**Kick-off: pneumatic three-jaw bar puller for CNC lathes**

Turning shops without a bar feeder lose spindle time each time someone opens the door to advance the bar. They want a self-centring air gripper that sits in the turret, takes hold of the stub and lets the lathe's own slide pull it out. These shops run their lathes themselves and pay for every repair, so their fitters must be able to change seals and worn parts with hand tools.

**Use**
- Bars of 5 to 22 mm, held by as little as 6 mm of stub. Changing bar size may take the setter five minutes.
- At least 1 mm clear all round the bar when open.
- 120 N of pull at 6 bar. It must also carry parted pieces of up to 2 kg, with their centre of mass within 15 mm of the jaws.
- Opens or closes in 0.2 s, with adjustable speed.
- The bar may stand off centre. One jaw must survive the whole grip at 8 bar.
- Coolant and chips all day; one million grips between overhauls.

**Fit**
- Boring-bar holder: 20 mm H7 bore, at least 60 mm deep, with clamp screws on one side.
- Filtered air at 3 to 8 bar through two switched 6 mm tubes. The lathe keeps the air on during an emergency stop.
- No more than 90 mm out from the holder's face. Open jaws within an 85 mm circle, and nothing further than 65 mm from the holder's axis.
- 1.2 kg at most.

**Business**
- 800 a year, selling at about €700, so it should cost us no more than €280 to make.
- We are a small precision machining shop. We have no wire erosion, no money for casting or moulding tools, and one fitter for assembly.

The designer's answer:

**What the jaws have to do**

Friction does the pulling. At a coefficient of 0.2, 120 N of pull needs 600 N of grip, or 200 N a jaw. The worst load comes at 8 bar with fresh grease: each jaw then makes about 380 N, and an off-centre bar puts 3 × 380 = 1,140 N on one jaw. It acts 3 mm behind the jaw tip, in the middle of a 6 mm stub.

**Getting 200 N a jaw inside 90 mm**

1. **One cylinder drives all three jaws.** A small cylinder behind each jaw would be shorter, but nothing would keep the jaws in step, so they would not centre the bar. One piston on the axis pulls a wedge with three sloping T-grooves, and a hook on each slider runs in a groove.

2. **The slope is 1 in 2 (26.6°), so 8 mm of piston travel gives 4 mm a jaw.** The 40 mm bore less the 12 mm rod leaves 1,144 mm², or 686 N at 6 bar. With a friction of 0.2 (11.3°) on wedge and slots, each jaw gets 686 / 3 / tan(26.6° + 2 × 11.3°) = 197 N.
   - At 45° the same sum gives 94 N, less than half the need.
   - At 1 in 4 the piston needs 16 mm. Cavity and cylinder each grow by 8 mm, and the tool would stand 97 mm out.
   - A 32 mm bore gives 119 N a jaw, or 72 N of pull.

3. **Air works both ways, without a spring.** A spring that holds a 2 kg part after air loss needs room in the cylinder and works against opening. The lathe keeps its air on, so I leave the spring out. On its own, the cylinder would lose its grip when the supply fails, and a 2 kg part could fall on the setter's hand. A bought pilot-operated check valve with a hand vent must therefore come in the box; neither it nor its tee is in the parts list yet. It goes into the closing tube, off the tool and within the setter's reach, and traps the air. A tee in the opening tube gives it the pilot air that lets the jaws open. Before release, a test must show how long the seals then hold the part.

**Covering 5 to 22 mm with a 4 mm stroke**

4. **The top jaws are reset by hand on serrations.** Covering the range in one stroke takes 9.5 mm a jaw and 19 mm of piston, and puts the tool 103 mm out. Teeth at 2.4 mm pitch give four settings instead, which close on 18, 13.2, 8.4 and 3.6 mm. Each covers 8 mm of diameter, so they overlap. Loosening one M5 screw by 2.5 turns lets a jaw lift 2 mm, and the teeth engage by 1.65 mm.

5. **The noses carry a diamond knurl,** 0.2 mm deep at 0.7 mm pitch, so that points bite into the stub. It covers more than the 6 mm that is gripped. Over it must go a rough tungsten-carbide coating, for stock too hard for the points. The model doesn't have it yet: its noses are only blackened.

**Carrying 1,140 N on one jaw**

6. **Slider and jaws.** The slider's foot is 15.9 mm wide and 17.5 mm long, in a T-slot. It is case-hardened 16MnCr5, because it slides at every grip. The base jaw has a shoulder that bears on the slider's pad, so its two M3 screws only hold it down. Tilting still loads the inner screw: 1,140 × 19.9 × 9.2 / (9.2² + 2.8²) = 2.3 kN, against a preload of about 3.3 kN at 2 N m. These screws must be grade 12.9. Both jaws are hardened 42CrMo4.

7. **Wedge.** It is stainless 420, hardened, because its rod runs in a seal and its head sits near coolant. Three flats on the head run on flats in the body and take the side load of an off-centre bar. With the jaws closed a hook is engaged over only 3.1 mm of height and bears on about 10 mm². The groove corners and hook roots therefore have 0.5 mm radii.

8. **Shank.** It is C45, 20 mm h7, with a flat for the holder's screws. At the end of its 3 mm root radius the stress is 1,140 × 77.4 / 739 = 119 MPa, before any notch effect. A 42 mm pilot takes the side load and also caps the cylinder, so the three M5 flange screws carry no shear. At 8 bar each holds 1,108 / 3 = 369 N of air load. An off-centre bar also tilts the body about the flange's rim and adds 1,140 × 69.9 / (2 × 43.5) = 0.9 kN to each of two screws, within a preload of about 4 kN at 4 N m.

**Keeping it light and keeping air in**

9. **The body is hard-anodised 6061-T6,** and the sliders run directly in it. In steel its roughly 90 cm³ would weigh nearly 0.5 kg more and break the mass limit. Separate hardened rails would add parts and fitting time against the €280.

10. **Seals are catalogue items:** O-rings on piston and pilot, a lip seal with wiper on the rod, and a bonded seal under the piston bolt. The piston stands clear of the bore, and only its seal touches.

11. **A 2 mm stainless cover closes the centre.** The sliders' necks stay under its edge when open.

12. **Two bought elbow flow controls set the speed.** They take the 6 mm tubes and screw into M5 ports. Their elbows swivel, so the tubes can be led clear of the neighbouring tools. There are no cables.

**Making 800 a year without tooling**

- Body: turned from bar, with outside, cylinder and seal groove in one chucking. Slots, cavity and rod bore, which guide the mechanism, are milled in one set-up. Guides are cut 0.075 mm loose, and the coat leaves 0.05 mm.
- Wedge: turned, then milled. The grooves run out past the rod, so a cutter makes them without wire erosion. After hardening only the rod and flats are ground.
- Shank: turned, milled, induction hardened and ground.
- Piston: turned and hard anodised.
- Sliders: milled, case-hardened and ground on their guides and pad.
- Base and top jaws: milled from flat bar and hardened. A coating shop is to put the carbide on the top jaws' noses, then both are blackened.
- Cover: laser-cut and countersunk.

**Assembly by one fitter**

1. Fit the rod seal and grease the slots and bores.
2. Push in the three sliders from outside.
3. Press in the wedge from the front. Ramps on the hooks let it spread the sliders, and the grooves then draw them in.
4. Fit the piston with its O-ring from the rear, then the bonded seal and bolt.
5. Screw on the cover.
6. Press in the dowel and fit the shank with its O-ring and three screws.
7. Fit base jaws, then top jaws, all on the same tooth.
8. Screw in the flow controls, test for leaks and set the needles. Pack the check valve and its tee with the tool.

For a seal change, shut off the supply and open the hand vent first, because the check valve keeps the cylinder under pressure. The flange then comes off and frees the piston bolt. With jaws and cover off, the wedge comes out at the front and the piston is pushed out at the rear. Hex keys, a cross-head screwdriver and an 8 mm spanner for the flow controls open everything.

**Check against the brief**

| Target | Verdict |
|---|---|
| Bars 5 to 22 mm | Met: 3.6 to 26 mm |
| 1 mm clear all round | Met: 1.3 mm at the worst diameter, with 0.3 mm of closing travel in reserve |
| Reset in five minutes | To be timed |
| 800 a year with one fitter | Not shown: assembly of the first tools must be timed |
| 6 mm stub, 120 N pull | Missed on paper, and still to be tested: 3 × 197 × 0.2 = 118 N, which is 2 N short. The noses' coating must bring the friction to 120 / (3 × 197) = 0.203, and somewhat higher to cover the seals' drag, on hard stock too, as said below |
| 2 kg part | To be tested: it weighs 20 N, but tipping needs a trial at 3 bar, where the grip is half that at 6 bar |
| 0.2 s, adjustable | To be tested: 8 mm at 80 mm/s takes 0.1 s |
| Whole grip on one jaw | To be tested |
| One million grips | To be tested |
| 20 mm holder, 6 mm tubes | Met: 58.5 mm of shank enters a bore 60 mm deep |
| 90 mm from holder | Met: 81 mm, with the screw heads against the holder |
| 85 mm circle | Met: 77 mm |
| 65 mm from axis | Met: 57 mm |
| 1.2 kg | To be weighed: estimated at 1.0 kg |
| Repair with hand tools | Met: the tools named above open every joint but the dowel's, and the dowel stays in the body |
| €280 | Not costed. Milled grooves, sliders running in the body, catalogue seals and a shank that caps the cylinder serve it, but the noses' coating and the check valve add to the cost |

Weak spots, all of them still open:
- On stock too hard for the knurl, the friction of bare steel may fall to 0.1 and the pull to 60 N. That misses the target, so the noses need the tungsten-carbide coating, at some extra cost. Its friction on such stock is not yet proven. Before release, a pull test at 6 bar on the hardest stock, with the slots due for greasing, must show at least 120 N.
- Groove corners and hook roots see an estimated 750 MPa with an off-centre bar at 8 bar and the jaws nearly closed. That is high for a million grips and needs a fatigue test. Before it, the fatigue strength of both hardened steels at these radii must be worked out. If it falls short, hook and groove need more engaged height or larger radii.
- The wall between the top jaw's knurl and its screw recess is 0.95 mm, and 0.65 mm at the recess's chamfered rim. It needs a proof load, and first a sum of its stress at 1,140 N over a million grips, with the knurl as a notch. If that is too high, the wall must be thicker.
- The slots have no wipers and there is no grease nipple, so chips can reach the sliders. They need cleaning and greasing at service. That means taking the wedge out, so the million-grip test must run in coolant and chips to show that the slots last until then. If they don't, the body must get wipers and a grease nipple.

design.py (build123d, millimetres) builds the pieces and their assembly, and ends with product, the parts list, where each made piece names the folder of its shop programs. Its other words: bodies: what moves as one, the first standing still; joins: how the copies of a body hold; joints: a tree, each at 0 in the pose drawn; after: joints that move first; holds_by: the pair that keeps a setting, or hand, or load; stops: copies that meet at the end of a range; loops: pins that close a linkage; order: each copy with the way it comes from, and how far; show: about six seconds of the product at work; stands: false if it is held, hung or bolted down; mounted: what a wall, door or bench holds; comes_out: pulls right out; along: threaded on before the wire is fixed; part_of: the larger machine; carries: the load of its use; yearly: how many are made in a year; spec: the ratings, loads, sizes and flows of such a product; aside: pushed off its place meanwhile; drives: what moves each axis; tools: tool points with their payload; tolerances: datums, sizes and fits that matter, by piece.

FILE: design.py
"""Pneumatic three-jaw bar puller for a CNC lathe: one piston drives three jaws through a sliding wedge."""
import math

from build123d import *


# Z runs along the shank toward the jaws, from the body's front face; X runs along the first jaw.
# The sizes of slider and jaws are radii and heights with the jaws closed.

# Motion
JAWS = 3
JAW_ANGLES = [360 / JAWS * k for k in range(JAWS)]
BETWEEN_JAWS = 180 / JAWS
JAW_STROKE = 4
PISTON_STROKE = 8
SLOPE = JAW_STROKE / PISTON_STROKE
WEDGE_ANGLE = math.degrees(math.atan(SLOPE))
OPENING = 0.8
ROLL = 12
PLAY = 0.05  # of running fits
ANODISE = 0.025  # half of the hard coat grows outward on each face, so a slot or bore closes by this much
GUIDE_PLAY = PLAY + ANODISE  # of all that fits in the body, before anodising
EDGE = 0.3  # lead-ins and broken edges
DRILL_POINT = 140
PITCH = {2.5: 0.45, 3: 0.5, 5: 0.8}
CLEARANCE = {2.5: 2.9, 3: 3.4, 5: 5.5}

# Body, outside
BODY_D = 62
BODY_L = 46.5
NOSE_CHAMFER = (3, 2.2)  # radial, axial
REAR_CHAMFER = 0.5
SCALLOP_W = 9
SCALLOP_DEPTH = 11
MOUNT_R = 27
MOUNT_HOLE_D = 5.2
FOOT_W = 16
FOOT_TOP = -3.8
FOOT_BOTTOM = -11.4
NECK_W = 9
NECK_SLOT_W = 9.3
SLOT_RELIEF = 1
RELIEF_START = 22  # inside it the slider lies on the floor, which shuts chips out of the cavity
SLOT_END = 13.5  # the slot has its full width from here outward
SLOT_CUTTER_D = 14

# Body, inside
CAVITY_GAP = 0.3  # at the wedge's three lobes
CAVITY_FLATS = 9.5  # from the axis; they guide the wedge's head and take its side load
CAVITY_FLOOR = -17.5
ROD_D = 12
ROD_MOUTH_D = 14  # the seal's wiper lip stands in it
ROD_SEAL_Z = CAVITY_FLOOR - 1
ROD_GROOVE_D = 16.5
ROD_GROOVE_W = 4.5
ROD_LAND = 3.5  # the wedge's second guide, on the clean side of the seal
BORE_D = 40
BORE_RA = 0.4  # microns, after anodising: the piston's seal slides on it
BORE_FLOOR = ROD_SEAL_Z - ROD_GROOVE_W - ROD_LAND
BORE_LEAD = (0.45, 1.3)  # radial, axial; its mouth is wider than the piston's seal
BORE_END = -40.8
CAP_D = 42  # the seat of the flange's pilot, which caps the cylinder
CAP_LEAD = (0.4, 0.7)  # leads the cap seal in

# Ports, M5 x 0.8: angle from the first jaw, and height
CLOSE_PORT = (35, -20.4)
OPEN_PORT = (76, -37)
PORT_M = 5
PORT_FACE_R = 30.6
PORT_FACE_D = 9
PORT_THREAD = 5.2
AIRWAY_D = 2
RISER_D = 3.5  # joins the closing port to the front chamber
RISER_R = 18
RISER_END = -19
SLANT_Z = -41.3  # a slanted air way runs from the cap's seat, behind the piston, to the opening port
SLANT_ANGLE = 45
SLANT_L = 5.5

# Centre cover
COVER_D = 33
COVER_T = 2
COVER_CHAMFER = 0.2
COVER_SCREW_R = 12
COVER_M = 2.5
COVER_SCREW_L = 8
COVER_SINK_D = 5.6
COVER_HEAD_D = 4.7  # ISO 7046
COVER_THREAD = 7.5

# Shank, 20 h7 for a boring-bar holder
FLANGE_D = 61
FLANGE_T = 4.5
FLANGE_CHAMFER = 0.5
FLANGE_SCREW_R = 26.5
FLANGE_M = 5
FLANGE_HEAD = (3.5, 3)  # height and key of a low head, DIN 7984
FLANGE_THREAD = 9
SHANK_D = 20
SHANK_L = 62
SHANK_CHAMFER = 1
SHANK_FILLET = 3  # lower than the screws' heads, so that it stays clear of the holder
SHANK_RELIEF = (0.2, 5)  # depth and width of the grinding relief
FLAT_DEPTH = 1.5  # for the holder's clamp screws
FLAT_L = 50

# Dowel, which clocks the flange
DOWEL_D = 3
DOWEL_L = 6
DOWEL_SET = 4  # its length in the body
DOWEL_ANGLE = 210
DOWEL_SEAT_D = 2.98  # a press fit in the body
DOWEL_DRILL_D = 2.8
DOWEL_DEPTHS = (4.5, 5.1)  # reamed, drilled
DOWEL_HOLE = (3.1, 2.6)  # blind in the flange, which shuts the dowel in

# Wedge
WEDGE_D = 25
WEDGE_FLATS = CAVITY_FLATS - GUIDE_PLAY / 2
WEDGE_CORNER = 4
WEDGE_H = 8
WEDGE_TOP = -0.3 - PISTON_STROKE
GROOVE_FLOOR = 3.2  # radius at the wedge's top face
GROOVE_W = 8
GROOVE_T = 2.4  # square to the slope
GROOVE_NECK_W = 4.1
ROOT_FILLET = 0.5  # in the corners of groove and hook, which every grip loads
ROD_RELIEF = (0.2, 1)  # depth and width of the grinding relief, which never reaches the wiper
ROD_LEAD = (0.4, 1)  # radial, axial
BOLT_M = 5
BOLT_THREAD = 10

# Piston
PISTON_D = BORE_D - 0.4  # only its seal touches the bore
PISTON_T = 6.5
PISTON_HUB_D = 18
PISTON_HUB_H = 0.5
PISTON_FRONT = BORE_FLOOR - PISTON_STROKE - PISTON_HUB_H
PISTON_GROOVE_D = 35.8
PISTON_GROOVE_W = 3.2
PISTON_GROOVE_Z = -2.8
PISTON_SOCKET = 3.5
PISTON_RECESS_D = 9.2  # centres the bonded seal over the bolt's hole
PISTON_RECESS = 0.8
ROD_END = PISTON_FRONT + PISTON_HUB_H - PISTON_SOCKET
BOLT_SEAT = PISTON_FRONT - PISTON_T + PISTON_RECESS

# The flange's pilot, heights from the body's rear face
PILOT_D = CAP_D - GUIDE_PLAY  # takes all side load, so that the screws near the rim only clamp
PILOT_L = 4.5
PILOT_FILLET = 0.3
CAP_GROOVE_D = 39.7
CAP_GROOVE_W = 2
CAP_GROOVE_Z = 2.6
STOP_TOP = BODY_L + PISTON_FRONT - PISTON_T  # a ring as wide as the piston's hub stops it
POCKET_D = 11  # for the head of the piston's bolt
POCKET_DEPTH = 6

# Seals
ROD_SEAL_H = 4
ROD_SEAL_LIP = 0.2  # by which each lip is pressed back
PISTON_SEAL = (35.5, 2.5)  # bore and cord
CAP_SEAL = (39.5, 1.5)
BONDED_SEAL = (5.7, 7, 9, 1)  # lip's bore, ring's bore, outside, thickness

# Slider
SLIDER_END = 30.4
FOOT_CHAMFER = 0.4
FOOT_LEAD = 0.8  # leads the foot into its slot
FOOT_START = WEDGE_D / 2 + 0.4
NECK_TOP = -0.2  # passes under the cover
NECK_START = FOOT_START - (NECK_TOP - FOOT_TOP) * SLOPE  # leans over the wedge, and stays under the cover with the jaws open
PAD_PLAY = 0.1  # in the base jaw's notch, which is milled to size and hardened
PAD_START = 18.3
PAD_TOP = 4.7
PAD_CORNER = 2.5
HOOK_PLAY = 0.1  # hook and groove are milled to size and run as hardened
HOOK_W = GROOVE_W - 2 * ROOT_FILLET  # bears between the groove's fillets
HOOK_WEB_W = GROOVE_NECK_W - 2 * ROOT_FILLET  # its fillets lie between the groove's lips
HOOK_TIP = 2.2  # the three hooks clear each other
HOOK_TOP = -1.5  # the wedge's flats enter the cavity before its grooves meet the hooks
HOOK_CHAMFER = 4  # a ramp by which the entering rod and wedge spread the sliders
HOOK_LEAD = 0.4  # on the hook's sides
PAD_SCREWS = (21.2, 27.6)
PAD_M = 3  # grade 12.9
PAD_SCREW_L = 8
PAD_THREAD = 5.3

# Base jaw
JAW_W = 14
TOOTH_PITCH = 2.4
TOOTH_ANGLE = 60
TOOTH_LAND = 0.25
TOOTH_FULL = TOOTH_PITCH / 2 / math.tan(math.radians(TOOTH_ANGLE / 2))
TOOTH_H = TOOTH_FULL * (1 - TOOTH_LAND / TOOTH_PITCH)
TEETH = 13
BASE_START = 2.7
BASE_END = BASE_START + TEETH * TOOTH_PITCH
BASE_NOSE_W = 8
BASE_BOTTOM = 2.3
BASE_TOP = 15
TOOTH_ROOT = BASE_TOP - TOOTH_H
NOTCH_CORNER = 2.2
PAD_SCREW_SEAT = 8.5
PAD_RECESS_W = 6  # takes both screws' heads, plain or knurled to ISO 4762
CLAMP_R = 14.7
CLAMP_M = 5

# Top jaw
TOP_NOSE = 9
TOP_END = 27.9
TOP_NOSE_W = 5
TOP_BEVEL = (JAW_W - TOP_NOSE_W) / 2
TOP_FACE = 26.4
TOP_BOTTOM = TOOTH_ROOT + TOOTH_FULL - TOOTH_H
TOP_TRAVEL = 8
TOP_SLOT_W = 5.2
TOP_RELIEF = (5.6, 1.6)  # width and corner; keeps the slot from leaving slivers of teeth
TOP_RELIEF_DEPTH = TOOTH_H + 0.2
TOP_RECESS_W = 9.1
RECESS_CHAMFER = 0.3
TOP_RECESS_FLOOR = 18.8
KNURL_PITCH = 0.7  # along the nose
KNURL_DEPTH = 0.2  # leaves points 0.1 wide, which bite into the bar
KNURL_GROOVES = 16  # each way
WASHER = (5.3, 9, 1)  # ISO 7092
M5_SCREW_L = 12
LOOSEN_TURNS = 2.5  # frees the teeth, with 0.35 to spare

# Flow control, M5 to 6 mm tube; heights from the port's spot face, lengths from the stud's axis
STUD_THREAD_L = 3.6
GASKET_D = 8
GASKET_T = 0.9
STUD_D = 7
STUD_BORE = 2.2
HEX_AF = 8
HEX_Z = (12.9, 15.9)
BANJO_D = 9
BANJO_Z = (1.4, 12.6)
TUBE_D = 6
TUBE_Z = 9.1
SOCKET_D = (7.6, 11.2, 12.3)  # neck, barrel, mouth
SOCKET_X = (5.8, 7.2, 11, 14.6)  # where neck, cone, barrel and mouth end
SLEEVE_D = (7.6, 9.6)  # of the release ring and of the collar
SLEEVE_L = 2.5
COLLAR_D = 12.8
COLLAR_T = 1
RING_D = 12.6
RING_X = (16.3, 18.3)
RING_ROUND = 0.9
RING_DIMPLE = (1, 0.3)  # across, deep
LOCK_NUT_D = 7.1
LOCK_NUT_H = 3.7
LOCK_NUT_SKIRT = 0.8  # plain, under the knurl
LOCK_NUT_RECESS = (4.2, 0.8)  # across, deep
NEEDLE_D = 3
NEEDLE_PITCH = 0.35
KNOB_D = 5.9
KNOB_Z = (22.1, 26.5)
ELBOW_SWIVELS = (7, 173)  # closing port, opening port
STUD_TURNS = (8, 50)
NEEDLE_SETTINGS = (0, -0.7)

BOTTOM = (Align.CENTER, Align.CENTER, Align.MIN)
TOP = (Align.CENTER, Align.CENTER, Align.MAX)


def polar(r, angle):
    return r * math.cos(math.radians(angle)), r * math.sin(math.radians(angle))


def point_length(d):
    """Length of a drill's point."""
    return d / 2 / math.tan(math.radians(DRILL_POINT / 2))


def tap_drill(m):
    return m - PITCH[m]


def drill_depth(m, thread):
    """Depth at full diameter under a blind thread."""
    return thread + 2 * PITCH[m]


def turned(profile):
    """A solid of revolution about Z from (radius, z) corners."""
    with BuildPart() as solid:
        with BuildSketch(Plane.XZ) as section:
            Polygon(*profile, align=None)
        revolve(section.sketch, axis=Axis.Z)
    return solid.part


def drilled(d, depth):
    """The room of a blind hole that runs from z = 0 downward."""
    return turned([(0, 0), (d / 2, 0), (d / 2, -depth), (0, -depth - point_length(d))])


def stepped(d, core, length, depth):
    """The same, drilled to core and then reamed or tapped to d over length, with a lead-in."""
    return turned([(0, 0), (d / 2 + EDGE, 0), (d / 2, -EDGE), (d / 2, -length), (core / 2, -length), (core / 2, -depth), (0, -depth - point_length(core))])


def tapped(m, thread):
    return stepped(m, tap_drill(m), thread, drill_depth(m, thread))


def port_plane(port):
    """A port's spot face: Z points out of the body, X toward the shank."""
    angle, z = port
    return Plane((*polar(PORT_FACE_R, angle), z), x_dir=(0, 0, -1), z_dir=(*polar(1, angle), 0))


def slant_plane():
    """The mouth of the slanted air way: Z points back along the drill."""
    angle = OPEN_PORT[0]
    inward, rearward = polar(-1, SLANT_ANGLE)
    return Plane((*polar(CAP_D / 2, angle), SLANT_Z), z_dir=(*polar(inward, angle), rearward))


def wedge_outline(flats=WEDGE_FLATS, gap=0):
    """The wedge's head seen along the axis: a circle with three flats."""
    with BuildSketch() as outline:
        Circle(WEDGE_D / 2 + gap)
        with PolarLocations(flats, JAWS, BETWEEN_JAWS):
            Rectangle(WEDGE_D, WEDGE_D, align=(Align.MIN, Align.CENTER), mode=Mode.SUBTRACT)
        fillet(outline.vertices(), WEDGE_CORNER + gap)
    return outline.sketch


def slope_x(z, above_floor):
    """Radius at height z of a face that runs parallel to the floor of the wedge's groove."""
    return GROOVE_FLOOR + (WEDGE_TOP - z) * SLOPE + above_floor / math.cos(math.radians(WEDGE_ANGLE))


def make_body():
    r, rod, mouth, bore, cap = BODY_D / 2, ROD_D / 2, ROD_MOUTH_D / 2, BORE_D / 2, CAP_D / 2
    with BuildPart() as body:
        with BuildSketch(Plane.XZ):
            Polygon((mouth + EDGE, 0), (r - NOSE_CHAMFER[0], 0), (r, -NOSE_CHAMFER[1]), (r, REAR_CHAMFER - BODY_L), (r - REAR_CHAMFER, -BODY_L),
                    (cap + CAP_LEAD[0], -BODY_L), (cap, CAP_LEAD[1] - BODY_L), (cap, BORE_END),
                    (bore + BORE_LEAD[0], BORE_END), (bore, BORE_END + BORE_LEAD[1]), (bore, BORE_FLOOR),
                    (rod + EDGE, BORE_FLOOR), (rod, BORE_FLOOR + EDGE), (rod, ROD_SEAL_Z),
                    (mouth, ROD_SEAL_Z), (mouth, CAVITY_FLOOR - EDGE), (mouth + EDGE, CAVITY_FLOOR), align=None)
            with Locations((0, ROD_SEAL_Z)):
                Rectangle(ROD_GROOVE_D, ROD_GROOVE_W, align=(Align.CENTER, Align.MAX), mode=Mode.SUBTRACT)
        revolve(axis=Axis.Z)
        # Wedge cavity
        extrude(wedge_outline(CAVITY_FLATS, CAVITY_GAP), amount=CAVITY_FLOOR, dir=(0, 0, 1), mode=Mode.SUBTRACT)
        chamfer(body.faces().sort_by(Axis.Z)[-1].inner_wires()[0].edges(), EDGE)
        # T-slots, with a relief under the slider's outer end
        with BuildSketch():
            with PolarLocations(0, JAWS):
                Rectangle(BODY_D, NECK_SLOT_W, align=(Align.MIN, Align.CENTER))
        extrude(amount=FOOT_BOTTOM, mode=Mode.SUBTRACT)
        with BuildSketch(Plane.XY.offset(FOOT_BOTTOM)):
            with PolarLocations(RELIEF_START, JAWS):
                SlotOverall(BODY_D, NECK_SLOT_W, align=(Align.MIN, Align.CENTER))
        extrude(amount=-SLOT_RELIEF, mode=Mode.SUBTRACT)
        with BuildSketch(Plane.XY.offset(FOOT_BOTTOM)):
            with PolarLocations(SLOT_END - SLOT_CUTTER_D / 2, JAWS):
                RectangleRounded(BODY_D, FOOT_W, SLOT_CUTTER_D / 2, align=(Align.MIN, Align.CENTER))
        extrude(amount=FOOT_TOP - FOOT_BOTTOM, mode=Mode.SUBTRACT)
        # Scallops with the mounting holes
        with BuildSketch():
            with PolarLocations(MOUNT_R + SCALLOP_W / 2, JAWS, BETWEEN_JAWS):
                SlotCenterToCenter(SCALLOP_W, SCALLOP_W)
        extrude(amount=-SCALLOP_DEPTH, mode=Mode.SUBTRACT)
        with Locations((0, 0, -SCALLOP_DEPTH)), PolarLocations(MOUNT_R, JAWS, BETWEEN_JAWS):
            CounterSinkHole(MOUNT_HOLE_D / 2, MOUNT_HOLE_D / 2 + EDGE, BODY_L, 90)
        # Threads for cover and flange, and the dowel's seat
        for angle in JAW_ANGLES:
            add(Pos(*polar(COVER_SCREW_R, angle + BETWEEN_JAWS)) * tapped(COVER_M, COVER_THREAD), mode=Mode.SUBTRACT)
            add(Pos(*polar(FLANGE_SCREW_R, angle), -BODY_L) * Rot(180, 0, 0) * tapped(FLANGE_M, FLANGE_THREAD), mode=Mode.SUBTRACT)
        add(Pos(*polar(FLANGE_SCREW_R, DOWEL_ANGLE), -BODY_L) * Rot(180, 0, 0) * stepped(DOWEL_SEAT_D, DOWEL_DRILL_D, *DOWEL_DEPTHS), mode=Mode.SUBTRACT)
        # Ports and air ways
        for port in (CLOSE_PORT, OPEN_PORT):
            with Locations(port_plane(port)):
                Cylinder(PORT_FACE_D / 2, 2, align=BOTTOM, mode=Mode.SUBTRACT)
            add(port_plane(port) * tapped(PORT_M, PORT_THREAD), mode=Mode.SUBTRACT)
        add(port_plane(CLOSE_PORT) * drilled(AIRWAY_D, PORT_FACE_R - RISER_R), mode=Mode.SUBTRACT)
        add(Pos(*polar(RISER_R, CLOSE_PORT[0]), BORE_FLOOR) * Rot(180, 0, 0) * drilled(RISER_D, RISER_END - BORE_FLOOR), mode=Mode.SUBTRACT)
        add(slant_plane() * Pos(0, 0, AIRWAY_D) * drilled(AIRWAY_D, AIRWAY_D + SLANT_L), mode=Mode.SUBTRACT)
    return body.part


def make_shank():
    """z = 0 is the face that lies on the body. The pilot caps the cylinder, and its raised ring stops the piston."""
    flange, pilot, shank, end = FLANGE_D / 2, PILOT_D / 2, SHANK_D / 2, -FLANGE_T - SHANK_L
    stop, pocket, (deep, wide) = PISTON_HUB_D / 2, POCKET_D / 2, SHANK_RELIEF
    with BuildPart() as part:
        with BuildSketch(Plane.XZ) as section:
            Polygon((0, STOP_TOP - POCKET_DEPTH), (pocket, STOP_TOP - POCKET_DEPTH), (pocket, STOP_TOP - EDGE), (pocket + EDGE, STOP_TOP),
                    (stop, STOP_TOP), (stop + STOP_TOP - PILOT_L, PILOT_L), (pilot - EDGE, PILOT_L), (pilot, PILOT_L - EDGE), (pilot, 0),
                    (flange - EDGE, 0), (flange, -EDGE), (flange, FLANGE_CHAMFER - FLANGE_T), (flange - FLANGE_CHAMFER, -FLANGE_T), (shank - deep, -FLANGE_T),
                    (shank - deep, -FLANGE_T - wide + 2 * deep), (shank, -FLANGE_T - wide), (shank, end + SHANK_CHAMFER), (shank - SHANK_CHAMFER, end), (0, end), align=None)
            fillet(section.vertices().sort_by_distance((shank - deep, -FLANGE_T))[0], SHANK_FILLET)
            fillet(section.vertices().sort_by_distance((pilot, 0))[0], PILOT_FILLET)
            with Locations((CAP_GROOVE_D / 2, CAP_GROOVE_Z)):
                Rectangle(pilot, CAP_GROOVE_W, align=(Align.MIN, Align.CENTER), mode=Mode.SUBTRACT)
        revolve(axis=Axis.Z)
        with Locations((FLAT_DEPTH - shank, 0, end)):
            Box(SHANK_D, SHANK_D, FLAT_L, align=(Align.MAX, Align.CENTER, Align.MIN), mode=Mode.SUBTRACT)
        with PolarLocations(FLANGE_SCREW_R, JAWS):
            Hole(CLEARANCE[FLANGE_M] / 2)
        add(Pos(*polar(FLANGE_SCREW_R, DOWEL_ANGLE)) * drilled(*DOWEL_HOLE), mode=Mode.SUBTRACT)
    return part.part


def make_wedge():
    """z = 0 is the top of the head."""
    rod, end = (ROD_D - GUIDE_PLAY) / 2, ROD_END - WEDGE_TOP
    deep, wide = ROD_RELIEF
    with BuildPart() as wedge:
        extrude(wedge_outline(), amount=WEDGE_H, dir=(0, 0, -1))
        chamfer(wedge.edges().filter_by(Plane.XY), EDGE)
        with BuildSketch(Plane.XZ):
            Polygon((0, -WEDGE_H), (rod - deep, -WEDGE_H), (rod - deep, -WEDGE_H - wide), (rod, -WEDGE_H - wide),
                    (rod, end + ROD_LEAD[1]), (rod - ROD_LEAD[0], end), (0, end), align=None)
        revolve(axis=Axis.Z)
        add(Pos(0, 0, end) * Rot(180, 0, 0) * tapped(BOLT_M, BOLT_THREAD), mode=Mode.SUBTRACT)
        # Three sloping T-grooves, milled: the shop has no wire erosion
        for angle in JAW_ANGLES:
            with BuildSketch(Plane(Rot(0, 0, angle) * Pos(GROOVE_FLOOR, 0, 0) * Rot(0, -WEDGE_ANGLE, 0))):
                RectangleRounded(GROOVE_T, GROOVE_W, ROOT_FILLET, align=(Align.MIN, Align.CENTER))
                Rectangle(WEDGE_D / 2, GROOVE_NECK_W, align=(Align.MIN, Align.CENTER))
            extrude(amount=2 * WEDGE_H, both=True, mode=Mode.SUBTRACT)
    return wedge.part


def make_piston():
    """z = 0 is the front face, beside the hub."""
    r, hub, socket, hole, recess = PISTON_D / 2, PISTON_HUB_D / 2, ROD_D / 2, CLEARANCE[BOLT_M] / 2, PISTON_RECESS_D / 2
    floor, seat = PISTON_HUB_H - PISTON_SOCKET, PISTON_RECESS - PISTON_T
    with BuildPart() as piston:
        with BuildSketch(Plane.XZ):
            Polygon((hole, floor), (socket, floor), (socket, PISTON_HUB_H - EDGE), (socket + EDGE, PISTON_HUB_H), (hub, PISTON_HUB_H), (hub + PISTON_HUB_H, 0),
                    (r - EDGE, 0), (r, -EDGE), (r, EDGE - PISTON_T), (r - EDGE, -PISTON_T),
                    (recess + EDGE, -PISTON_T), (recess, EDGE - PISTON_T), (recess, seat), (hole, seat), align=None)
            with Locations((PISTON_GROOVE_D / 2, PISTON_GROOVE_Z)):
                Rectangle(r, PISTON_GROOVE_W, align=(Align.MIN, Align.CENTER), mode=Mode.SUBTRACT)
        revolve(axis=Axis.Z)
    return piston.part


def make_centre_cover():
    with BuildPart() as cover:
        Cylinder(COVER_D / 2, COVER_T, align=BOTTOM)
        chamfer(cover.edges().sort_by(Axis.Z)[-1], COVER_CHAMFER)
        with Locations((0, 0, COVER_T)), PolarLocations(COVER_SCREW_R, JAWS, BETWEEN_JAWS):
            CounterSinkHole(CLEARANCE[COVER_M] / 2, COVER_SINK_D / 2, counter_sink_angle=90)
    return cover.part


def slider_side(stock=0):
    """Corners (x, z) of the slider seen from its side, with stock on the faces that are ground."""
    bottom, face = FOOT_BOTTOM + GUIDE_PLAY / 2 - stock, HOOK_PLAY / 2
    knee = WEDGE_TOP - (HOOK_TIP - slope_x(WEDGE_TOP, face)) / SLOPE
    return [(slope_x(bottom, face), bottom), (SLIDER_END, bottom), (SLIDER_END, PAD_TOP + stock), (PAD_START, PAD_TOP + stock), (PAD_START, NECK_TOP),
            (NECK_START, NECK_TOP), (NECK_START, HOOK_TOP), (HOOK_TIP + HOOK_CHAMFER, HOOK_TOP), (HOOK_TIP, HOOK_TOP - HOOK_CHAMFER), (HOOK_TIP, knee)]


def make_slider():
    foot, neck, top, bottom = (FOOT_W - GUIDE_PLAY) / 2, (NECK_W - PAD_PLAY) / 2, FOOT_TOP - GUIDE_PLAY / 2, FOOT_BOTTOM + GUIDE_PLAY / 2
    back = GROOVE_T - HOOK_PLAY / 2
    with BuildPart() as slider:
        with BuildSketch(Plane.XZ):
            Polygon(*slider_side(), align=None)
        extrude(amount=foot, both=True)
        # T-section
        with BuildSketch(Plane.YZ) as section:
            with Locations((0, bottom)):
                Rectangle(2 * foot, top - bottom, align=(Align.CENTER, Align.MIN))
            chamfer(section.vertices(), FOOT_CHAMFER)
            with Locations((0, top)):
                Rectangle(2 * neck, PAD_TOP - top, align=(Align.CENTER, Align.MIN))
        extrude(amount=SLIDER_END, mode=Mode.INTERSECT)
        with BuildSketch(Plane.XY.offset(NECK_TOP)):
            Rectangle(2 * SLIDER_END, FOOT_W)
            with Locations((PAD_START, 0)):
                RectangleRounded(SLIDER_END, 2 * neck, PAD_CORNER, align=(Align.MIN, Align.CENTER), mode=Mode.SUBTRACT)
        extrude(amount=PAD_TOP - NECK_TOP, mode=Mode.SUBTRACT)
        chamfer(slider.faces().sort_by(Axis.Z)[-1].edges().sort_by(Axis.X)[:-1], EDGE)
        # The hook: a sloping T-head on a web, with a lead-in on each side
        root = [(FOOT_START, FOOT_BOTTOM), (FOOT_START, FOOT_TOP), (NECK_START, NECK_TOP)]
        for side in (1, -1):
            with BuildSketch(Plane.XZ.offset(side * HOOK_W / 2)):
                Polygon((0, FOOT_BOTTOM), *root, (0, NECK_TOP), align=None)
            extrude(amount=side * FOOT_W, mode=Mode.SUBTRACT)
            nose = Vector(HOOK_TIP + HOOK_CHAMFER / 2, -side * HOOK_W / 2, HOOK_TOP - HOOK_CHAMFER / 2)
            chamfer(min(slider.edges(), key=lambda edge: (edge.center() - nose).length), HOOK_LEAD)
            with BuildPart(mode=Mode.SUBTRACT) as pocket:
                with BuildSketch(Plane.XZ.offset(side * HOOK_WEB_W / 2)):
                    Polygon((slope_x(FOOT_BOTTOM, back), FOOT_BOTTOM), *root, (slope_x(NECK_TOP, back), NECK_TOP), align=None)
                extrude(amount=side * FOOT_W)
                web = pocket.faces().filter_by(Plane.XZ).sort_by_distance((0, 0, 0))[0]
                fillet(web.edges().filter_by(Axis.X, reverse=True), ROOT_FILLET)
        # Both ends of the foot are chamfered
        with BuildSketch(Plane.XY.offset(FOOT_BOTTOM)):
            for x, size in ((FOOT_START, FOOT_LEAD), (SLIDER_END, FOOT_CHAMFER)):
                with Locations((x, foot), (x, -foot)):
                    RegularPolygon(size, 4)
        extrude(amount=FOOT_TOP - FOOT_BOTTOM, mode=Mode.SUBTRACT)
        for x in PAD_SCREWS:
            add(Pos(x, 0, PAD_TOP) * tapped(PAD_M, PAD_THREAD), mode=Mode.SUBTRACT)
    return slider.part


def base_jaw_outline():
    shoulder = BASE_START + TOOTH_PITCH
    return [(BASE_START, -BASE_NOSE_W / 2), (shoulder, -JAW_W / 2), (BASE_END, -JAW_W / 2), (BASE_END, JAW_W / 2), (shoulder, JAW_W / 2), (BASE_START, BASE_NOSE_W / 2)]


def make_base_jaw():
    with BuildPart() as jaw:
        with BuildSketch(Plane.XY.offset(BASE_BOTTOM)):
            Polygon(*base_jaw_outline(), align=None)
        extrude(amount=BASE_TOP - BASE_BOTTOM)
        # The notch sits on the slider's pad, and its end takes the grip
        with BuildSketch(Plane.XY.offset(BASE_BOTTOM)):
            with Locations((PAD_START, 0)):
                RectangleRounded(BASE_END, NECK_W, NOTCH_CORNER, align=(Align.MIN, Align.CENTER))
        extrude(amount=PAD_TOP - BASE_BOTTOM, mode=Mode.SUBTRACT)
        chamfer([e for e in jaw.faces().sort_by(Axis.Z)[0].edges() if e.center().X > CLAMP_R and abs(e.center().Y) < NECK_W / 2 + EDGE], EDGE)
        with BuildSketch(Plane.XY.offset(PAD_SCREW_SEAT)):
            with Locations((sum(PAD_SCREWS) / 2, 0)):
                SlotCenterToCenter(PAD_SCREWS[1] - PAD_SCREWS[0], PAD_RECESS_W)
        extrude(amount=BASE_TOP - PAD_SCREW_SEAT, mode=Mode.SUBTRACT)
        with Locations(*[(x, 0, BASE_TOP) for x in PAD_SCREWS]):
            Hole(CLEARANCE[PAD_M] / 2)
        with Locations((CLAMP_R, 0, BASE_TOP)):
            Hole(CLAMP_M / 2)
        # Serrations
        with BuildSketch(Plane.XZ):
            with Locations(*[(BASE_START + k * TOOTH_PITCH, TOOTH_ROOT) for k in range(TEETH + 1)]):
                Polygon((0, 0), (TOOTH_PITCH / 2, TOOTH_FULL), (-TOOTH_PITCH / 2, TOOTH_FULL), align=None)
        extrude(amount=JAW_W, both=True, mode=Mode.SUBTRACT)
    return jaw.part


def top_jaw_outline():
    shoulder = TOP_NOSE + TOP_BEVEL
    return [(TOP_NOSE, -TOP_NOSE_W / 2), (shoulder, -JAW_W / 2), (TOP_END, -JAW_W / 2), (TOP_END, JAW_W / 2), (shoulder, JAW_W / 2), (TOP_NOSE, TOP_NOSE_W / 2)]


def top_jaw_grooves():
    """Radii of the grooves that take the base jaw's teeth."""
    tips = [BASE_START + (k + 0.5) * TOOTH_PITCH for k in range(TEETH)]
    return [x for x in tips if TOP_NOSE - TOOTH_PITCH / 2 < x < TOP_END + TOOTH_PITCH / 2]


def top_jaw_relief():
    """The relief round the slot's lower mouth: it ends on flanks that face it, just beyond the roots of two grooves."""
    start, end = top_jaw_grooves()[1] - TOOTH_PITCH / 3, top_jaw_grooves()[-2] + TOOTH_PITCH / 3
    with BuildSketch() as relief:
        with Locations((start, 0)):
            RectangleRounded(end - start, *TOP_RELIEF, align=(Align.MIN, Align.CENTER))
    return relief.sketch


def knurl_heights():
    """Heights at which the grooves of the knurl cross the middle of the nose."""
    return [TOP_FACE + (2.75 - k) * KNURL_PITCH for k in range(KNURL_GROOVES)]


def make_top_jaw():
    with BuildPart() as jaw:
        with BuildSketch(Plane.XY.offset(TOP_BOTTOM)):
            Polygon(*top_jaw_outline(), align=None)
        extrude(amount=TOP_FACE - TOP_BOTTOM)
        # Recess and slot for the clamp screw
        with BuildSketch(Plane.XY.offset(TOP_FACE)):
            with Locations((CLAMP_R + TOP_TRAVEL / 2, 0)):
                SlotCenterToCenter(TOP_TRAVEL, TOP_RECESS_W)
        extrude(amount=TOP_RECESS_FLOOR - TOP_FACE, mode=Mode.SUBTRACT)
        chamfer(jaw.faces().sort_by(Axis.Z)[-1].inner_wires()[0].edges(), RECESS_CHAMFER)
        with BuildSketch(Plane.XY.offset(TOP_RECESS_FLOOR)):
            with Locations((CLAMP_R + TOP_TRAVEL / 2, 0)):
                SlotCenterToCenter(TOP_TRAVEL, TOP_SLOT_W)
        extrude(amount=TOOTH_ROOT - TOP_RECESS_FLOOR, mode=Mode.SUBTRACT)
        # Serrations
        with BuildSketch(Plane.XZ):
            with Locations(*[(x, TOOTH_ROOT) for x in top_jaw_grooves()]):
                Polygon((-TOOTH_PITCH / 2, 0), (TOOTH_PITCH / 2, 0), (0, TOOTH_FULL), align=None)
        extrude(amount=JAW_W, both=True, mode=Mode.SUBTRACT)
        extrude(Pos(0, 0, TOP_BOTTOM) * top_jaw_relief(), amount=TOP_RELIEF_DEPTH, mode=Mode.SUBTRACT)
        # Diamond knurl on the nose
        for lean in (45, -45):
            for z in knurl_heights():
                with BuildSketch(Plane((TOP_NOSE + KNURL_DEPTH, 0, z), x_dir=(-1, 0, 0), z_dir=(0, *polar(1, lean)))):
                    Polygon((0, 0), (2 * KNURL_DEPTH, -2 * KNURL_DEPTH), (2 * KNURL_DEPTH, 2 * KNURL_DEPTH), align=None)
                extrude(amount=TOP_NOSE_W, both=True, mode=Mode.SUBTRACT)
    return jaw.part


def make_cap_screw(m, length, low_head=None):
    """ISO 4762, or DIN 7984 with a low head."""
    head, key = {3: (5.5, 2.5), 5: (8.5, 4)}[m]
    height, key = low_head or (m, key)
    with BuildPart() as screw:
        Cylinder(head / 2, height, align=BOTTOM)
        chamfer(screw.edges().sort_by(Axis.Z)[-1], m / 12)
        Cylinder(m / 2, length, align=TOP)
        chamfer(screw.edges().sort_by(Axis.Z)[0], m / 8)
        with BuildSketch(Plane.XY.offset(height)):
            RegularPolygon(key / 2, 6, major_radius=False)
        extrude(amount=-0.55 * m, mode=Mode.SUBTRACT)
    return screw.part


def make_cover_screw():
    """ISO 7046, countersunk with a cross recess; z = 0 is the top of the head."""
    head, r = COVER_HEAD_D / 2, COVER_M / 2
    with BuildPart() as screw:
        with BuildSketch(Plane.XZ):
            Polygon((0, 0), (head, 0), (head, -0.2), (r, r - head - 0.2), (r, EDGE - COVER_SCREW_L), (r - EDGE, -COVER_SCREW_L), (0, -COVER_SCREW_L), align=None)
        revolve(axis=Axis.Z)
        for plane in (Plane.XZ, Plane.YZ):
            with BuildSketch(plane):
                Polygon((-1.45, 0), (-0.45, -1.5), (0.45, -1.5), (1.45, 0), align=None)
            extrude(amount=0.35, both=True, mode=Mode.SUBTRACT)
    return screw.part


def make_ring(bore, outside, thickness):
    with BuildPart() as ring:
        Cylinder(outside / 2, thickness, align=BOTTOM)
        Hole(bore / 2)
    return ring.part


def make_o_ring(bore, cord):
    with BuildPart() as ring:
        Torus((bore + cord) / 2, cord / 2)
    return ring.part


def make_rod_seal():
    """Seal and wiper in one ring: two lips face the air, and a third scrapes the rod. z = 0 is its heel."""
    rod, groove, h, lip = ROD_D / 2, ROD_GROOVE_D / 2, ROD_SEAL_H, ROD_SEAL_LIP
    middle = (rod + groove) / 2
    return turned([(groove - 0.1, 0), (groove + lip, 0.5 - h), (middle + 0.7, -h), (middle + 0.2, -h / 2), (middle - 0.2, -h / 2), (middle - 0.7, -h),
                   (rod - lip, 0.5 - h), (rod + 0.1, -1.2), (rod + 0.1, -0.2), (rod - lip, 0.9), (rod + 0.4, 0.9), (ROD_MOUTH_D / 2 - 0.1, 0)])


def make_bonded_seal_lip():
    bore, outside, _, t = BONDED_SEAL
    r, w, proud = bore / 2, outside / 2, 0.15
    return turned([(r, 0.3 * t), (r + 0.15, -proud), (r + 0.35, -proud), (w, 0), (w, t), (r + 0.35, t + proud), (r + 0.15, t + proud), (r, 0.7 * t)])


def make_dowel():
    """ISO 2338."""
    with BuildPart() as dowel:
        Cylinder(DOWEL_D / 2, DOWEL_L, align=BOTTOM)
        chamfer(dowel.edges().filter_by(GeomType.CIRCLE), EDGE)
    return dowel.part


def knurled(d, teeth, z0, z1):
    """A straight-knurled cylinder with broken edges."""
    r = d / 2
    with BuildPart() as knob:
        with BuildSketch(Plane.XY.offset(z0)):
            Polygon(*[polar(r + 0.1 if k % 2 else r - 0.3, 180 * k / teeth) for k in range(2 * teeth)], align=None)
        extrude(amount=z1 - z0)
        add(turned([(0, z0), (r - 0.4, z0), (r, z0 + 0.4), (r, z1 - 0.4), (r - 0.4, z1), (0, z1)]), mode=Mode.INTERSECT)
    return knob.part


def make_control_stud():
    r, flats, (low, high) = STUD_D / 2, HEX_AF / 2, HEX_Z
    with BuildPart() as stud:
        with BuildSketch(Plane.XY.offset(low)):
            RegularPolygon(flats, 6, major_radius=False)
        extrude(amount=high - low)
        add(turned([(0, low), (flats + 1, low), (flats + 1, high - 1.2), (flats - 0.2, high), (0, high)]), mode=Mode.INTERSECT)
        add(turned([(0, -STUD_THREAD_L), (PORT_M / 2 - 0.5, -STUD_THREAD_L), (PORT_M / 2, 0.5 - STUD_THREAD_L), (PORT_M / 2, GASKET_T), (r, GASKET_T),
                    (r, TUBE_Z - 1.5), (r - 1, TUBE_Z - 1.5), (r - 1, TUBE_Z + 1.5), (r, TUBE_Z + 1.5), (r, low), (0, low)]))
        # The air passes from the ring groove through a cross hole, round the needle and down the stud
        Hole(STUD_BORE / 2)
        with Locations((0, 0, high)):
            Hole(NEEDLE_D / 2, high - TUBE_Z)
        with Locations((0, 0, TUBE_Z)):
            Cylinder(2, 3, mode=Mode.SUBTRACT)
            Cylinder(STUD_BORE / 2, STUD_D, rotation=(0, 90, 0), mode=Mode.SUBTRACT)
    return stud.part


def along_tube(profile):
    """A solid of revolution about the tube's axis from (radius, distance from the stud) corners."""
    return Pos(0, 0, TUBE_Z) * Rot(0, 90, 0) * turned(profile)


def make_control_elbow():
    (neck, barrel, mouth), (x_neck, x_cone, x_barrel, x_mouth) = [d / 2 for d in SOCKET_D], SOCKET_X
    tube, seat, x_seat = TUBE_D / 2, SLEEVE_D[1] / 2, x_mouth - SLEEVE_L - 2
    with BuildPart() as elbow:
        with Locations((0, 0, BANJO_Z[0])):
            Cylinder(BANJO_D / 2, BANJO_Z[1] - BANJO_Z[0], align=BOTTOM)
        fillet(elbow.edges().filter_by(GeomType.CIRCLE), EDGE)
        add(along_tube([(0, 2), (neck - 0.6, 2), (neck, x_neck), (barrel, x_cone), (barrel, x_barrel - EDGE), (mouth, x_barrel), (mouth, x_mouth), (0, x_mouth)]))
        Hole(STUD_D / 2)
        add(along_tube([(0, 0), (1.4, 0), (1.4, x_neck + 0.5), (tube, x_neck + 0.5), (tube, x_seat), (seat, x_seat), (seat, x_mouth), (0, x_mouth)]), mode=Mode.SUBTRACT)
    return elbow.part


def make_control_collar():
    (bore, seat), r, x = [d / 2 for d in SLEEVE_D], COLLAR_D / 2, SOCKET_X[-1]
    with BuildPart() as collar:
        add(along_tube([(bore, x - SLEEVE_L), (seat, x - SLEEVE_L), (seat, x), (r, x), (r, x + COLLAR_T - EDGE), (r - EDGE, x + COLLAR_T), (bore, x + COLLAR_T)]))
    return collar.part


def make_control_ring():
    bore, sleeve, r, (back, face), barb = TUBE_D / 2, SLEEVE_D[0] / 2, RING_D / 2, RING_X, SOCKET_X[-1] - SLEEVE_L
    with BuildPart() as ring:
        add(along_tube([(bore, barb - 1), (sleeve - 0.2, barb - 1), (sleeve + EDGE, barb), (sleeve, barb), (sleeve, back), (r, back),
                        (r, face), (bore + 0.2, face), (bore, face - 0.2)]))
        fillet(ring.faces().sort_by(Axis.X)[-1].outer_wire().edges(), RING_ROUND)
        with Locations(Plane.YZ.offset(face)), Locations((0, TUBE_Z)), Locations(polar((bore + r - RING_ROUND) / 2, 240)):
            Hole(RING_DIMPLE[0] / 2, RING_DIMPLE[1])
    return ring.part


def make_control_lock_nut():
    with BuildPart() as nut:
        add(knurled(LOCK_NUT_D, 24, HEX_Z[1], HEX_Z[1] + LOCK_NUT_H))
        with Locations((0, 0, HEX_Z[1])):
            Cylinder(LOCK_NUT_D / 2 + 0.1, LOCK_NUT_SKIRT, align=BOTTOM)
        with Locations((0, 0, HEX_Z[1] + LOCK_NUT_H)):
            CounterBoreHole(NEEDLE_D / 2, LOCK_NUT_RECESS[0] / 2, LOCK_NUT_RECESS[1])
    return nut.part


def make_control_needle():
    with BuildPart() as needle:
        add(knurled(KNOB_D, 20, *KNOB_Z))
        add(turned([(0, TUBE_Z - 0.1), (0.2, TUBE_Z - 0.1), (NEEDLE_D / 2, TUBE_Z + 1.2), (NEEDLE_D / 2, KNOB_Z[0]), (0, KNOB_Z[0])]))
        with Locations((0, 0, KNOB_Z[1])):
            Hole(0.65, 1)
    return needle.part

UNIT = Location(Plane((0, 0, BODY_D / 2), x_dir=(0, *polar(1, 180 + ROLL)), z_dir=(-1, 0, 0)))
ADVANCE = OPENING / SLOPE
ROD = UNIT * Pos(0, 0, ADVANCE)
SLIDES = [UNIT * Rot(0, 0, angle) * Pos(OPENING, 0, 0) for angle in JAW_ANGLES]
PORTS = [UNIT * Location(port_plane(port)) for port in (CLOSE_PORT, OPEN_PORT)]
ELBOWS = [port * Rot(0, 0, swivel) for port, swivel in zip(PORTS, ELBOW_SWIVELS)]
REARWARD = Rot(180, 0, 0)
COVER_SCREW_TOP = COVER_T - (COVER_SINK_D - COVER_HEAD_D) / 2 + 0.2

if __name__ == "__main__":
    slider, base_jaw, top_jaw = make_slider(), make_base_jaw(), make_top_jaw()
    m5_screw, pad_screw, cover_screw, washer = make_cap_screw(5, M5_SCREW_L), make_cap_screw(PAD_M, PAD_SCREW_L), make_cover_screw(), make_ring(*WASHER)
    flange_screw = make_cap_screw(FLANGE_M, M5_SCREW_L, FLANGE_HEAD)
    gasket, stud, elbow, collar = make_ring(PORT_M, GASKET_D, GASKET_T), make_control_stud(), make_control_elbow(), make_control_collar()
    release_ring, lock_nut, needle = make_control_ring(), make_control_lock_nut(), make_control_needle()
    assembly = Compound(children=[
        UNIT * make_body(),  # Body-1
        UNIT * Pos(0, 0, ROD_SEAL_Z) * make_rod_seal(),  # Rod seal-1
        ROD * Pos(0, 0, WEDGE_TOP) * make_wedge(),  # Wedge-1
        ROD * Pos(0, 0, PISTON_FRONT) * make_piston(),  # Piston-1
        ROD * Pos(0, 0, PISTON_FRONT + PISTON_GROOVE_Z) * make_o_ring(*PISTON_SEAL),  # Piston seal-1
        ROD * Pos(0, 0, BOLT_SEAT) * REARWARD * make_ring(*BONDED_SEAL[1:]),  # Bonded seal ring-1
        ROD * Pos(0, 0, BOLT_SEAT) * REARWARD * make_bonded_seal_lip(),  # Bonded seal lip-1
        ROD * Pos(0, 0, BOLT_SEAT - BONDED_SEAL[3]) * REARWARD * m5_screw,  # Piston bolt-1
        UNIT * Pos(0, 0, CAP_GROOVE_Z - BODY_L) * make_o_ring(*CAP_SEAL),  # Cap seal-1
        UNIT * make_centre_cover(),  # Centre cover-1
        *[UNIT * Rot(0, 0, angle + BETWEEN_JAWS) * Pos(COVER_SCREW_R, 0, COVER_SCREW_TOP) * cover_screw for angle in JAW_ANGLES],  # Cover screw
        UNIT * Pos(*polar(FLANGE_SCREW_R, DOWEL_ANGLE), DOWEL_SET - DOWEL_L - BODY_L) * make_dowel(),  # Dowel-1
        UNIT * Pos(0, 0, -BODY_L) * make_shank(),  # Shank-1
        *[UNIT * Pos(*polar(FLANGE_SCREW_R, angle), -BODY_L - FLANGE_T) * REARWARD * flange_screw for angle in JAW_ANGLES],  # Flange screw
        *[slide * slider for slide in SLIDES],  # Slider
        *[slide * base_jaw for slide in SLIDES],  # Base jaw
        *[slide * Pos(x, 0, PAD_SCREW_SEAT) * pad_screw for slide in SLIDES for x in PAD_SCREWS],  # Base jaw screw
        *[slide * top_jaw for slide in SLIDES],  # Top jaw
        *[slide * Pos(CLAMP_R, 0, TOP_RECESS_FLOOR) * washer for slide in SLIDES],  # Jaw washer
        *[slide * Pos(CLAMP_R, 0, TOP_RECESS_FLOOR + WASHER[2]) * m5_screw for slide in SLIDES],  # Jaw screw
        *[port * gasket for port in PORTS],  # Flow control gasket
        *[port * Rot(0, 0, turn) * stud for port, turn in zip(PORTS, STUD_TURNS)],  # Flow control stud
        *[place * elbow for place in ELBOWS],  # Flow control elbow
        *[place * collar for place in ELBOWS],  # Flow control collar
        *[place * release_ring for place in ELBOWS],  # Flow control release ring
        *[port * lock_nut for port in PORTS],  # Flow control lock nut
        *[port * Pos(0, 0, setting) * needle for port, setting in zip(PORTS, NEEDLE_SETTINGS)],  # Flow control needle
    ])


def at(place, x=0, y=0, z=0):
    return list((place * Pos(x, y, z)).position)


def way(place, x=0, y=0, z=0):
    return list((place * Pos(x, y, z)).position - place.position)


def copies(piece, count=JAWS):
    return [f"{piece}-{k + 1}" for k in range(count)]


def each(joint, value):
    return {f"{joint} {k + 1}": value for k in range(JAWS)}


def needle_thread(male, z0, z1):
    return {"male": male, "d": NEEDLE_D, "pitch": NEEDLE_PITCH, "from": [0, 0, z0], "to": [0, 0, z1]}


FRONT, REAR = way(UNIT, z=1), way(UNIT, z=-1)
FLOW_CONTROL = "one-way flow control elbow M5, 6 mm tube, meter-out, 10 bar"
CONTROL_PARTS = ["gasket", "stud", "elbow", "collar", "release ring", "lock nut", "needle"]
BONDED = "bonded seal M5, 5.7 x 9 x 1, nitrile"
NUMBERED = list(enumerate(SLIDES, 1))
BAR, MOST_BAR = 6, 8
GRIP, PULL = 200, 120  # newtons at 6 bar: at each jaw with a friction of 0.2 on wedge and slots, and along the bar before it slips
MOST_GRIP = 380  # at 8 bar, freshly greased; a bar that stands off centre puts all three shares on one jaw
STUB = 6  # the shortest end of bar that is gripped
GRIP_Z = (BASE_TOP + TOP_FACE) / 2
CLOSING_AREA = math.pi / 4 * (BORE_D ** 2 - ROD_D ** 2)
CLOSED, OPEN = -ADVANCE, PISTON_STROKE - ADVANCE
PICK_UP = slope_x(WEDGE_TOP - WEDGE_H, HOOK_PLAY) - HOOK_TIP - OPENING  # a slider this far out passes the floor of its groove
LOOSE, LIFT = 360 * LOOSEN_TURNS, LOOSEN_TURNS * PITCH[CLAMP_M]
UNSCREWED = 360 * (BASE_TOP + M5_SCREW_L - TOP_RECESS_FLOOR - WASHER[2]) / PITCH[CLAMP_M]

# Supply: filtered air at 3 to 8 bar from the lathe's 5/2 valve, through two 6 mm tubes. The front flow control closes
# the jaws and the rear one opens them. The unit has no electric part; valve, tubes and stop circuit belong to the lathe.
product = {
    "name": "Pneumatic three-jaw bar puller",
    "yearly": 800,
    "pieces": {
        "Body": {"folder": "body", "material": "aluminium 6061-T6", "finish": "aluminium"},
        "Shank": {"folder": "shank", "material": "steel C45", "finish": "steel"},
        "Wedge": {"folder": "wedge", "material": "stainless steel 420", "finish": "stainless steel"},
        "Piston": {"folder": "piston", "material": "aluminium 6061-T6", "finish": "aluminium"},
        "Centre cover": {"folder": "centre_cover", "material": "stainless steel 304", "finish": "stainless steel"},
        "Slider": {"folder": "slider", "material": "case-hardening steel 16MnCr5", "finish": "steel"},
        "Base jaw": {"folder": "base_jaw", "material": "alloy steel 42CrMo4", "finish": "blackened steel"},
        "Top jaw": {"folder": "top_jaw", "material": "alloy steel 42CrMo4", "finish": "blackened steel"},
        "Rod seal": {"bought": f"pneumatic rod seal with wiper lip {ROD_D} x {ROD_GROOVE_D} x {ROD_SEAL_H}, nitrile, 10 bar", "material": "rubber NBR", "finish": "black", "grams": 0.45},
        "Piston seal": {"bought": "ORING %gx%g" % PISTON_SEAL, "material": "rubber NBR"},
        "Cap seal": {"bought": "ORING %gx%g" % CAP_SEAL, "material": "rubber NBR"},
        "Bonded seal ring": {"bought": BONDED, "material": "zinc steel", "finish": "zinc steel", "grams": 0.2},
        "Bonded seal lip": {"bought": BONDED, "material": "rubber NBR", "finish": "black", "grams": 0.02},
        "Dowel": {"bought": f"ISO2338 {DOWEL_D}x{DOWEL_L}"},
        "Piston bolt": {"bought": f"ISO4762 M{BOLT_M}x{M5_SCREW_L}", "finish": "blackened steel"},
        "Flange screw": {"bought": f"low-head socket screw DIN 7984 M{FLANGE_M} x {M5_SCREW_L}", "material": "steel", "finish": "blackened steel", "grams": 2.8,
                         "threads": [{"male": True, "d": FLANGE_M, "pitch": PITCH[FLANGE_M], "from": [0, 0, 0], "to": [0, 0, -M5_SCREW_L]}]},
        "Jaw screw": {"bought": f"ISO4762 M{CLAMP_M}x{M5_SCREW_L}", "finish": "blackened steel"},
        "Base jaw screw": {"bought": f"ISO4762 M{PAD_M}x{PAD_SCREW_L}", "finish": "blackened steel"},
        "Jaw washer": {"bought": "small washer ISO 7092 M5, 5.3 x 9 x 1, 300 HV", "material": "steel", "finish": "blackened steel", "grams": 0.33},
        "Cover screw": {"bought": f"countersunk screw ISO 7046 M{COVER_M} x {COVER_SCREW_L}, cross recess", "material": "stainless steel 304", "finish": "stainless steel", "grams": 0.3,
                        "threads": [{"male": True, "d": COVER_M, "pitch": PITCH[COVER_M], "from": [0, 0, -1.5], "to": [0, 0, -COVER_SCREW_L]}]},
        "Flow control gasket": {"bought": FLOW_CONTROL, "material": "PA6", "finish": "black plastic", "grams": 0.03},
        "Flow control stud": {"bought": FLOW_CONTROL, "material": "brass", "finish": "brass", "grams": 4.5,
                              "threads": [{"male": True, "d": PORT_M, "pitch": PITCH[PORT_M], "from": [0, 0, GASKET_T], "to": [0, 0, -STUD_THREAD_L]}, needle_thread(False, TUBE_Z + 2, HEX_Z[1])]},
        "Flow control elbow": {"bought": FLOW_CONTROL, "material": "pbt", "finish": "black plastic", "grams": 1.8},
        "Flow control collar": {"bought": FLOW_CONTROL, "material": "stainless steel 304", "finish": "nickel", "grams": 0.6},
        "Flow control release ring": {"bought": FLOW_CONTROL, "material": "pom", "finish": "#3f82e6 plastic", "grams": 0.3},
        "Flow control lock nut": {"bought": FLOW_CONTROL, "material": "brass", "finish": "brass", "grams": 0.9, "threads": [needle_thread(False, HEX_Z[1], HEX_Z[1] + LOCK_NUT_H - LOCK_NUT_RECESS[1])]},
        "Flow control needle": {"bought": FLOW_CONTROL, "material": "brass", "finish": "brass", "grams": 1.6, "threads": [needle_thread(True, TUBE_Z + 2, KNOB_Z[0])]},
    },
    "bodies": {
        "housing": ["Body-1"],
        "piston": ["Wedge-1", "Piston-1", "Piston seal-1", "Bonded seal ring-1", "Bonded seal lip-1", "Piston bolt-1"],
        **{f"jaw {k}": [f"Slider-{k}", f"Base jaw-{k}", f"Base jaw screw-{2 * k - 1}", f"Base jaw screw-{2 * k}"] for k, _ in NUMBERED},
        **{f"jaw screw {k}": [f"Jaw screw-{k}"] for k, _ in NUMBERED},
        **{f"jaw washer {k}": [f"Jaw washer-{k}"] for k, _ in NUMBERED},
        **{f"top jaw {k}": [f"Top jaw-{k}"] for k, _ in NUMBERED},
        **{f"elbow {k}": [f"Flow control {part}-{k}" for part in ("elbow", "collar", "release ring")] for k in (1, 2)},
    },
    "joins": [["Dowel-1", "Body-1", "press"], *[[f"Flow control collar-{k}", f"Flow control elbow-{k}", "press"] for k in (1, 2)]],
    "joints": [
        {"name": "piston", "type": "slide", "on": "housing", "moves": "piston", "at": at(UNIT, z=ROD_SEAL_Z), "axis": FRONT, "range": [CLOSED, OPEN]},
        *[{"name": f"jaw {k}", "type": "slide", "on": "housing", "moves": f"jaw {k}", "at": at(slide, PAD_SCREWS[0], 0, (FOOT_TOP + FOOT_BOTTOM) / 2), "axis": way(slide, x=1),
           "range": [-OPENING, JAW_STROKE - OPENING]} for k, slide in NUMBERED],
        *[{"name": f"loosen {k}", "type": "screw", "on": f"jaw {k}", "moves": f"jaw screw {k}", "at": at(slide, CLAMP_R, 0, BASE_TOP), "axis": FRONT, "pitch": PITCH[CLAMP_M],
           "range": [0, UNSCREWED], "comes_out": True, "holds_by": [f"Jaw screw-{k}", f"Jaw washer-{k}"]} for k, slide in NUMBERED],
        *[{"name": f"lift {k}", "type": "slide", "on": f"jaw {k}", "moves": f"jaw washer {k}", "at": at(slide, CLAMP_R, 0, TOP_RECESS_FLOOR), "axis": FRONT,
           "range": [0, LIFT], "after": {f"loosen {k}": LOOSE}, "holds_by": [f"Jaw screw-{k}", f"Jaw washer-{k}"]} for k, slide in NUMBERED],
        *[{"name": f"set {k}", "type": "slide", "on": f"jaw washer {k}", "moves": f"top jaw {k}", "at": at(slide, CLAMP_R, 0, TOP_RECESS_FLOOR), "axis": way(slide, x=1),
           "range": [-TOP_TRAVEL, 0], "after": {f"loosen {k}": LOOSE, f"lift {k}": LIFT}, "holds_by": [f"Jaw washer-{k}", f"Top jaw-{k}"]} for k, slide in NUMBERED],
        *[{"name": f"swivel {k}", "type": "hinge", "on": "housing", "moves": f"elbow {k}", "at": at(port, z=TUBE_Z), "axis": way(port, z=1),
           "holds_by": [f"Flow control stud-{k}", f"Flow control elbow-{k}"]} for k, port in enumerate(PORTS, 1)],
    ],
    "stops": [{"joint": "piston", "at": CLOSED, "between": ["Piston-1", "Shank-1"]},
              {"joint": "piston", "at": OPEN, "between": ["Piston-1", "Body-1"]}],
    # Each slider's hook runs in one sloping groove of the wedge.
    "loops": [{"between": ["piston", f"jaw {k}"], "type": "slot", "at": at(slide, slope_x(WEDGE_TOP - 1, GROOVE_T / 2), 0, WEDGE_TOP - 1), "axis": way(slide, y=1),
               "along": way(slide, *Vector(-SLOPE, 0, 1).normalized())} for k, slide in NUMBERED],
    "drives": [{"joint": "piston", "by": ["Body-1", "Piston-1"], "rated": round(CLOSING_AREA * BAR / 10), "peak": round(CLOSING_AREA * MOST_BAR / 10), "speed": 80, "brake": False}],
    "tools": [{"on": "Body-1", "at": at(UNIT, z=GRIP_Z), "payload_kg": 2}],  # the point between the jaws, which carry the load by friction
    # Seals, bores, slots and grooves are greased. Every screw but the jaw screws gets medium thread locker.
    # Torques in N m: piston bolt 3.5, flange screws 4, cover screws 0.4, base jaw screws 2, jaw screws 6.
    "order": [
        {"put": ["Body-1"]},
        {"put": ["Rod seal-1"], "from": FRONT, "travel": 25},
        *[{"put": [f"Slider-{k}"], "from": way(slide, x=1), "travel": 32} for k, slide in NUMBERED],
        # No slider is held: the rod's end and then the grooves' floors spread the hooks by their ramps, and the lips draw them in again.
        {"put": ["Wedge-1"], "from": FRONT, "travel": 40,
         "aside": {"Body-1": way(UNIT, z=-PICK_UP / SLOPE), "Rod seal-1": way(UNIT, z=-PICK_UP / SLOPE),
                   **{f"Slider-{k}": way(slide, x=PICK_UP, z=-PICK_UP / SLOPE) for k, slide in NUMBERED}}},
        {"group": "piston", "steps": [{"put": ["Piston-1"]}, {"put": ["Piston seal-1"], "from": REAR, "travel": 8}]},
        {"put": ["@piston"], "from": REAR, "travel": 25},
        {"put": ["Bonded seal ring-1", "Bonded seal lip-1"], "from": REAR, "travel": 20},
        {"put": ["Piston bolt-1"], "from": REAR, "travel": 30},
        {"put": ["Centre cover-1"], "from": FRONT, "travel": 10},
        {"put": copies("Cover screw"), "from": FRONT, "travel": 15},
        {"put": ["Dowel-1"], "from": REAR, "travel": 8},
        {"group": "cap", "steps": [{"put": ["Shank-1"]}, {"put": ["Cap seal-1"], "from": FRONT, "travel": 6}]},
        {"put": ["@cap"], "from": REAR, "travel": 12},
        {"put": copies("Flange screw"), "from": REAR, "travel": 15},
        {"put": copies("Base jaw"), "from": FRONT, "travel": 10},
        {"put": copies("Base jaw screw", 2 * JAWS), "from": FRONT, "travel": 20},
        {"put": copies("Top jaw"), "from": FRONT, "travel": 10},
        {"put": copies("Jaw washer"), "from": FRONT, "travel": 10},
        {"put": copies("Jaw screw"), "from": FRONT, "travel": 22},
        *[{"put": [f"Flow control {part}-{k}" for part in CONTROL_PARTS], "from": way(port, z=1), "travel": 10} for k, port in enumerate(PORTS, 1)],
    ],
    "show": [
        {"move": {"piston": OPEN}, "seconds": 0.7},
        {"move": {"piston": CLOSED}, "seconds": 0.7},
        {"move": {"piston": OPEN}, "seconds": 0.7},
        {"move": each("loosen", LOOSE), "seconds": 0.5},
        {"move": each("lift", LIFT), "seconds": 0.3},
        {"move": each("set", -2 * TOOTH_PITCH), "seconds": 0.6},
        {"move": each("lift", 0), "seconds": 0.3},
        {"move": each("loosen", 0), "seconds": 0.5},
        {"move": {"piston": CLOSED}, "seconds": 0.7},
        {"move": {"piston": OPEN}, "seconds": 0.7},
        {"move": {"piston": CLOSED}, "seconds": 0.7},
    ],
    "tolerances": {"Body": {"features": [{"at": [0, 0, (BORE_FLOOR + BORE_END) / 2], "d": BORE_D, "size": "H7", "ra": BORE_RA}]}},
    "stands": False,
    "mounted": ["Shank-1"],
    "part_of": "CNC lathe",
    "carries": [{"on": copies("Top jaw"), "newtons": PULL, "way": FRONT}],
    "spec": {
        "grams": 1000,
        "work": [{"drive": "piston", "by": "fluid", "out": "jaw 1", "travel": JAW_STROKE, "newtons": GRIP, "rated": round(CLOSING_AREA * BAR / 10)}],
        "loads": [{"in": "Body-1", "bar": MOST_BAR},
                  *[{"on": f"Top jaw-{k}", "newtons": MOST_GRIP, "way": way(slide, x=1), "at": at(slide, TOP_NOSE, 0, TOP_FACE - STUB / 2)} for k, slide in NUMBERED[1:]],
                  {"on": "Top jaw-1", "newtons": JAWS * MOST_GRIP, "way": way(SLIDES[0], x=1), "at": at(SLIDES[0], TOP_NOSE, 0, TOP_FACE - STUB / 2)}],
        "mates": [["Body-1", "M5"]],  # the ports; what the lathe meets is the 20 mm shank and the two 6 mm tube sockets
        "flows": [{"of": "air", "bar": BAR, "in": at(elbow, RING_X[0], 0, TUBE_Z), "out": at(UNIT, *polar(RISER_R, port[0]), z), "bore": 1.5}
                  for elbow, port, z in zip(ELBOWS, (CLOSE_PORT, OPEN_PORT), (BORE_FLOOR - 1, SLANT_Z))],
    },
}
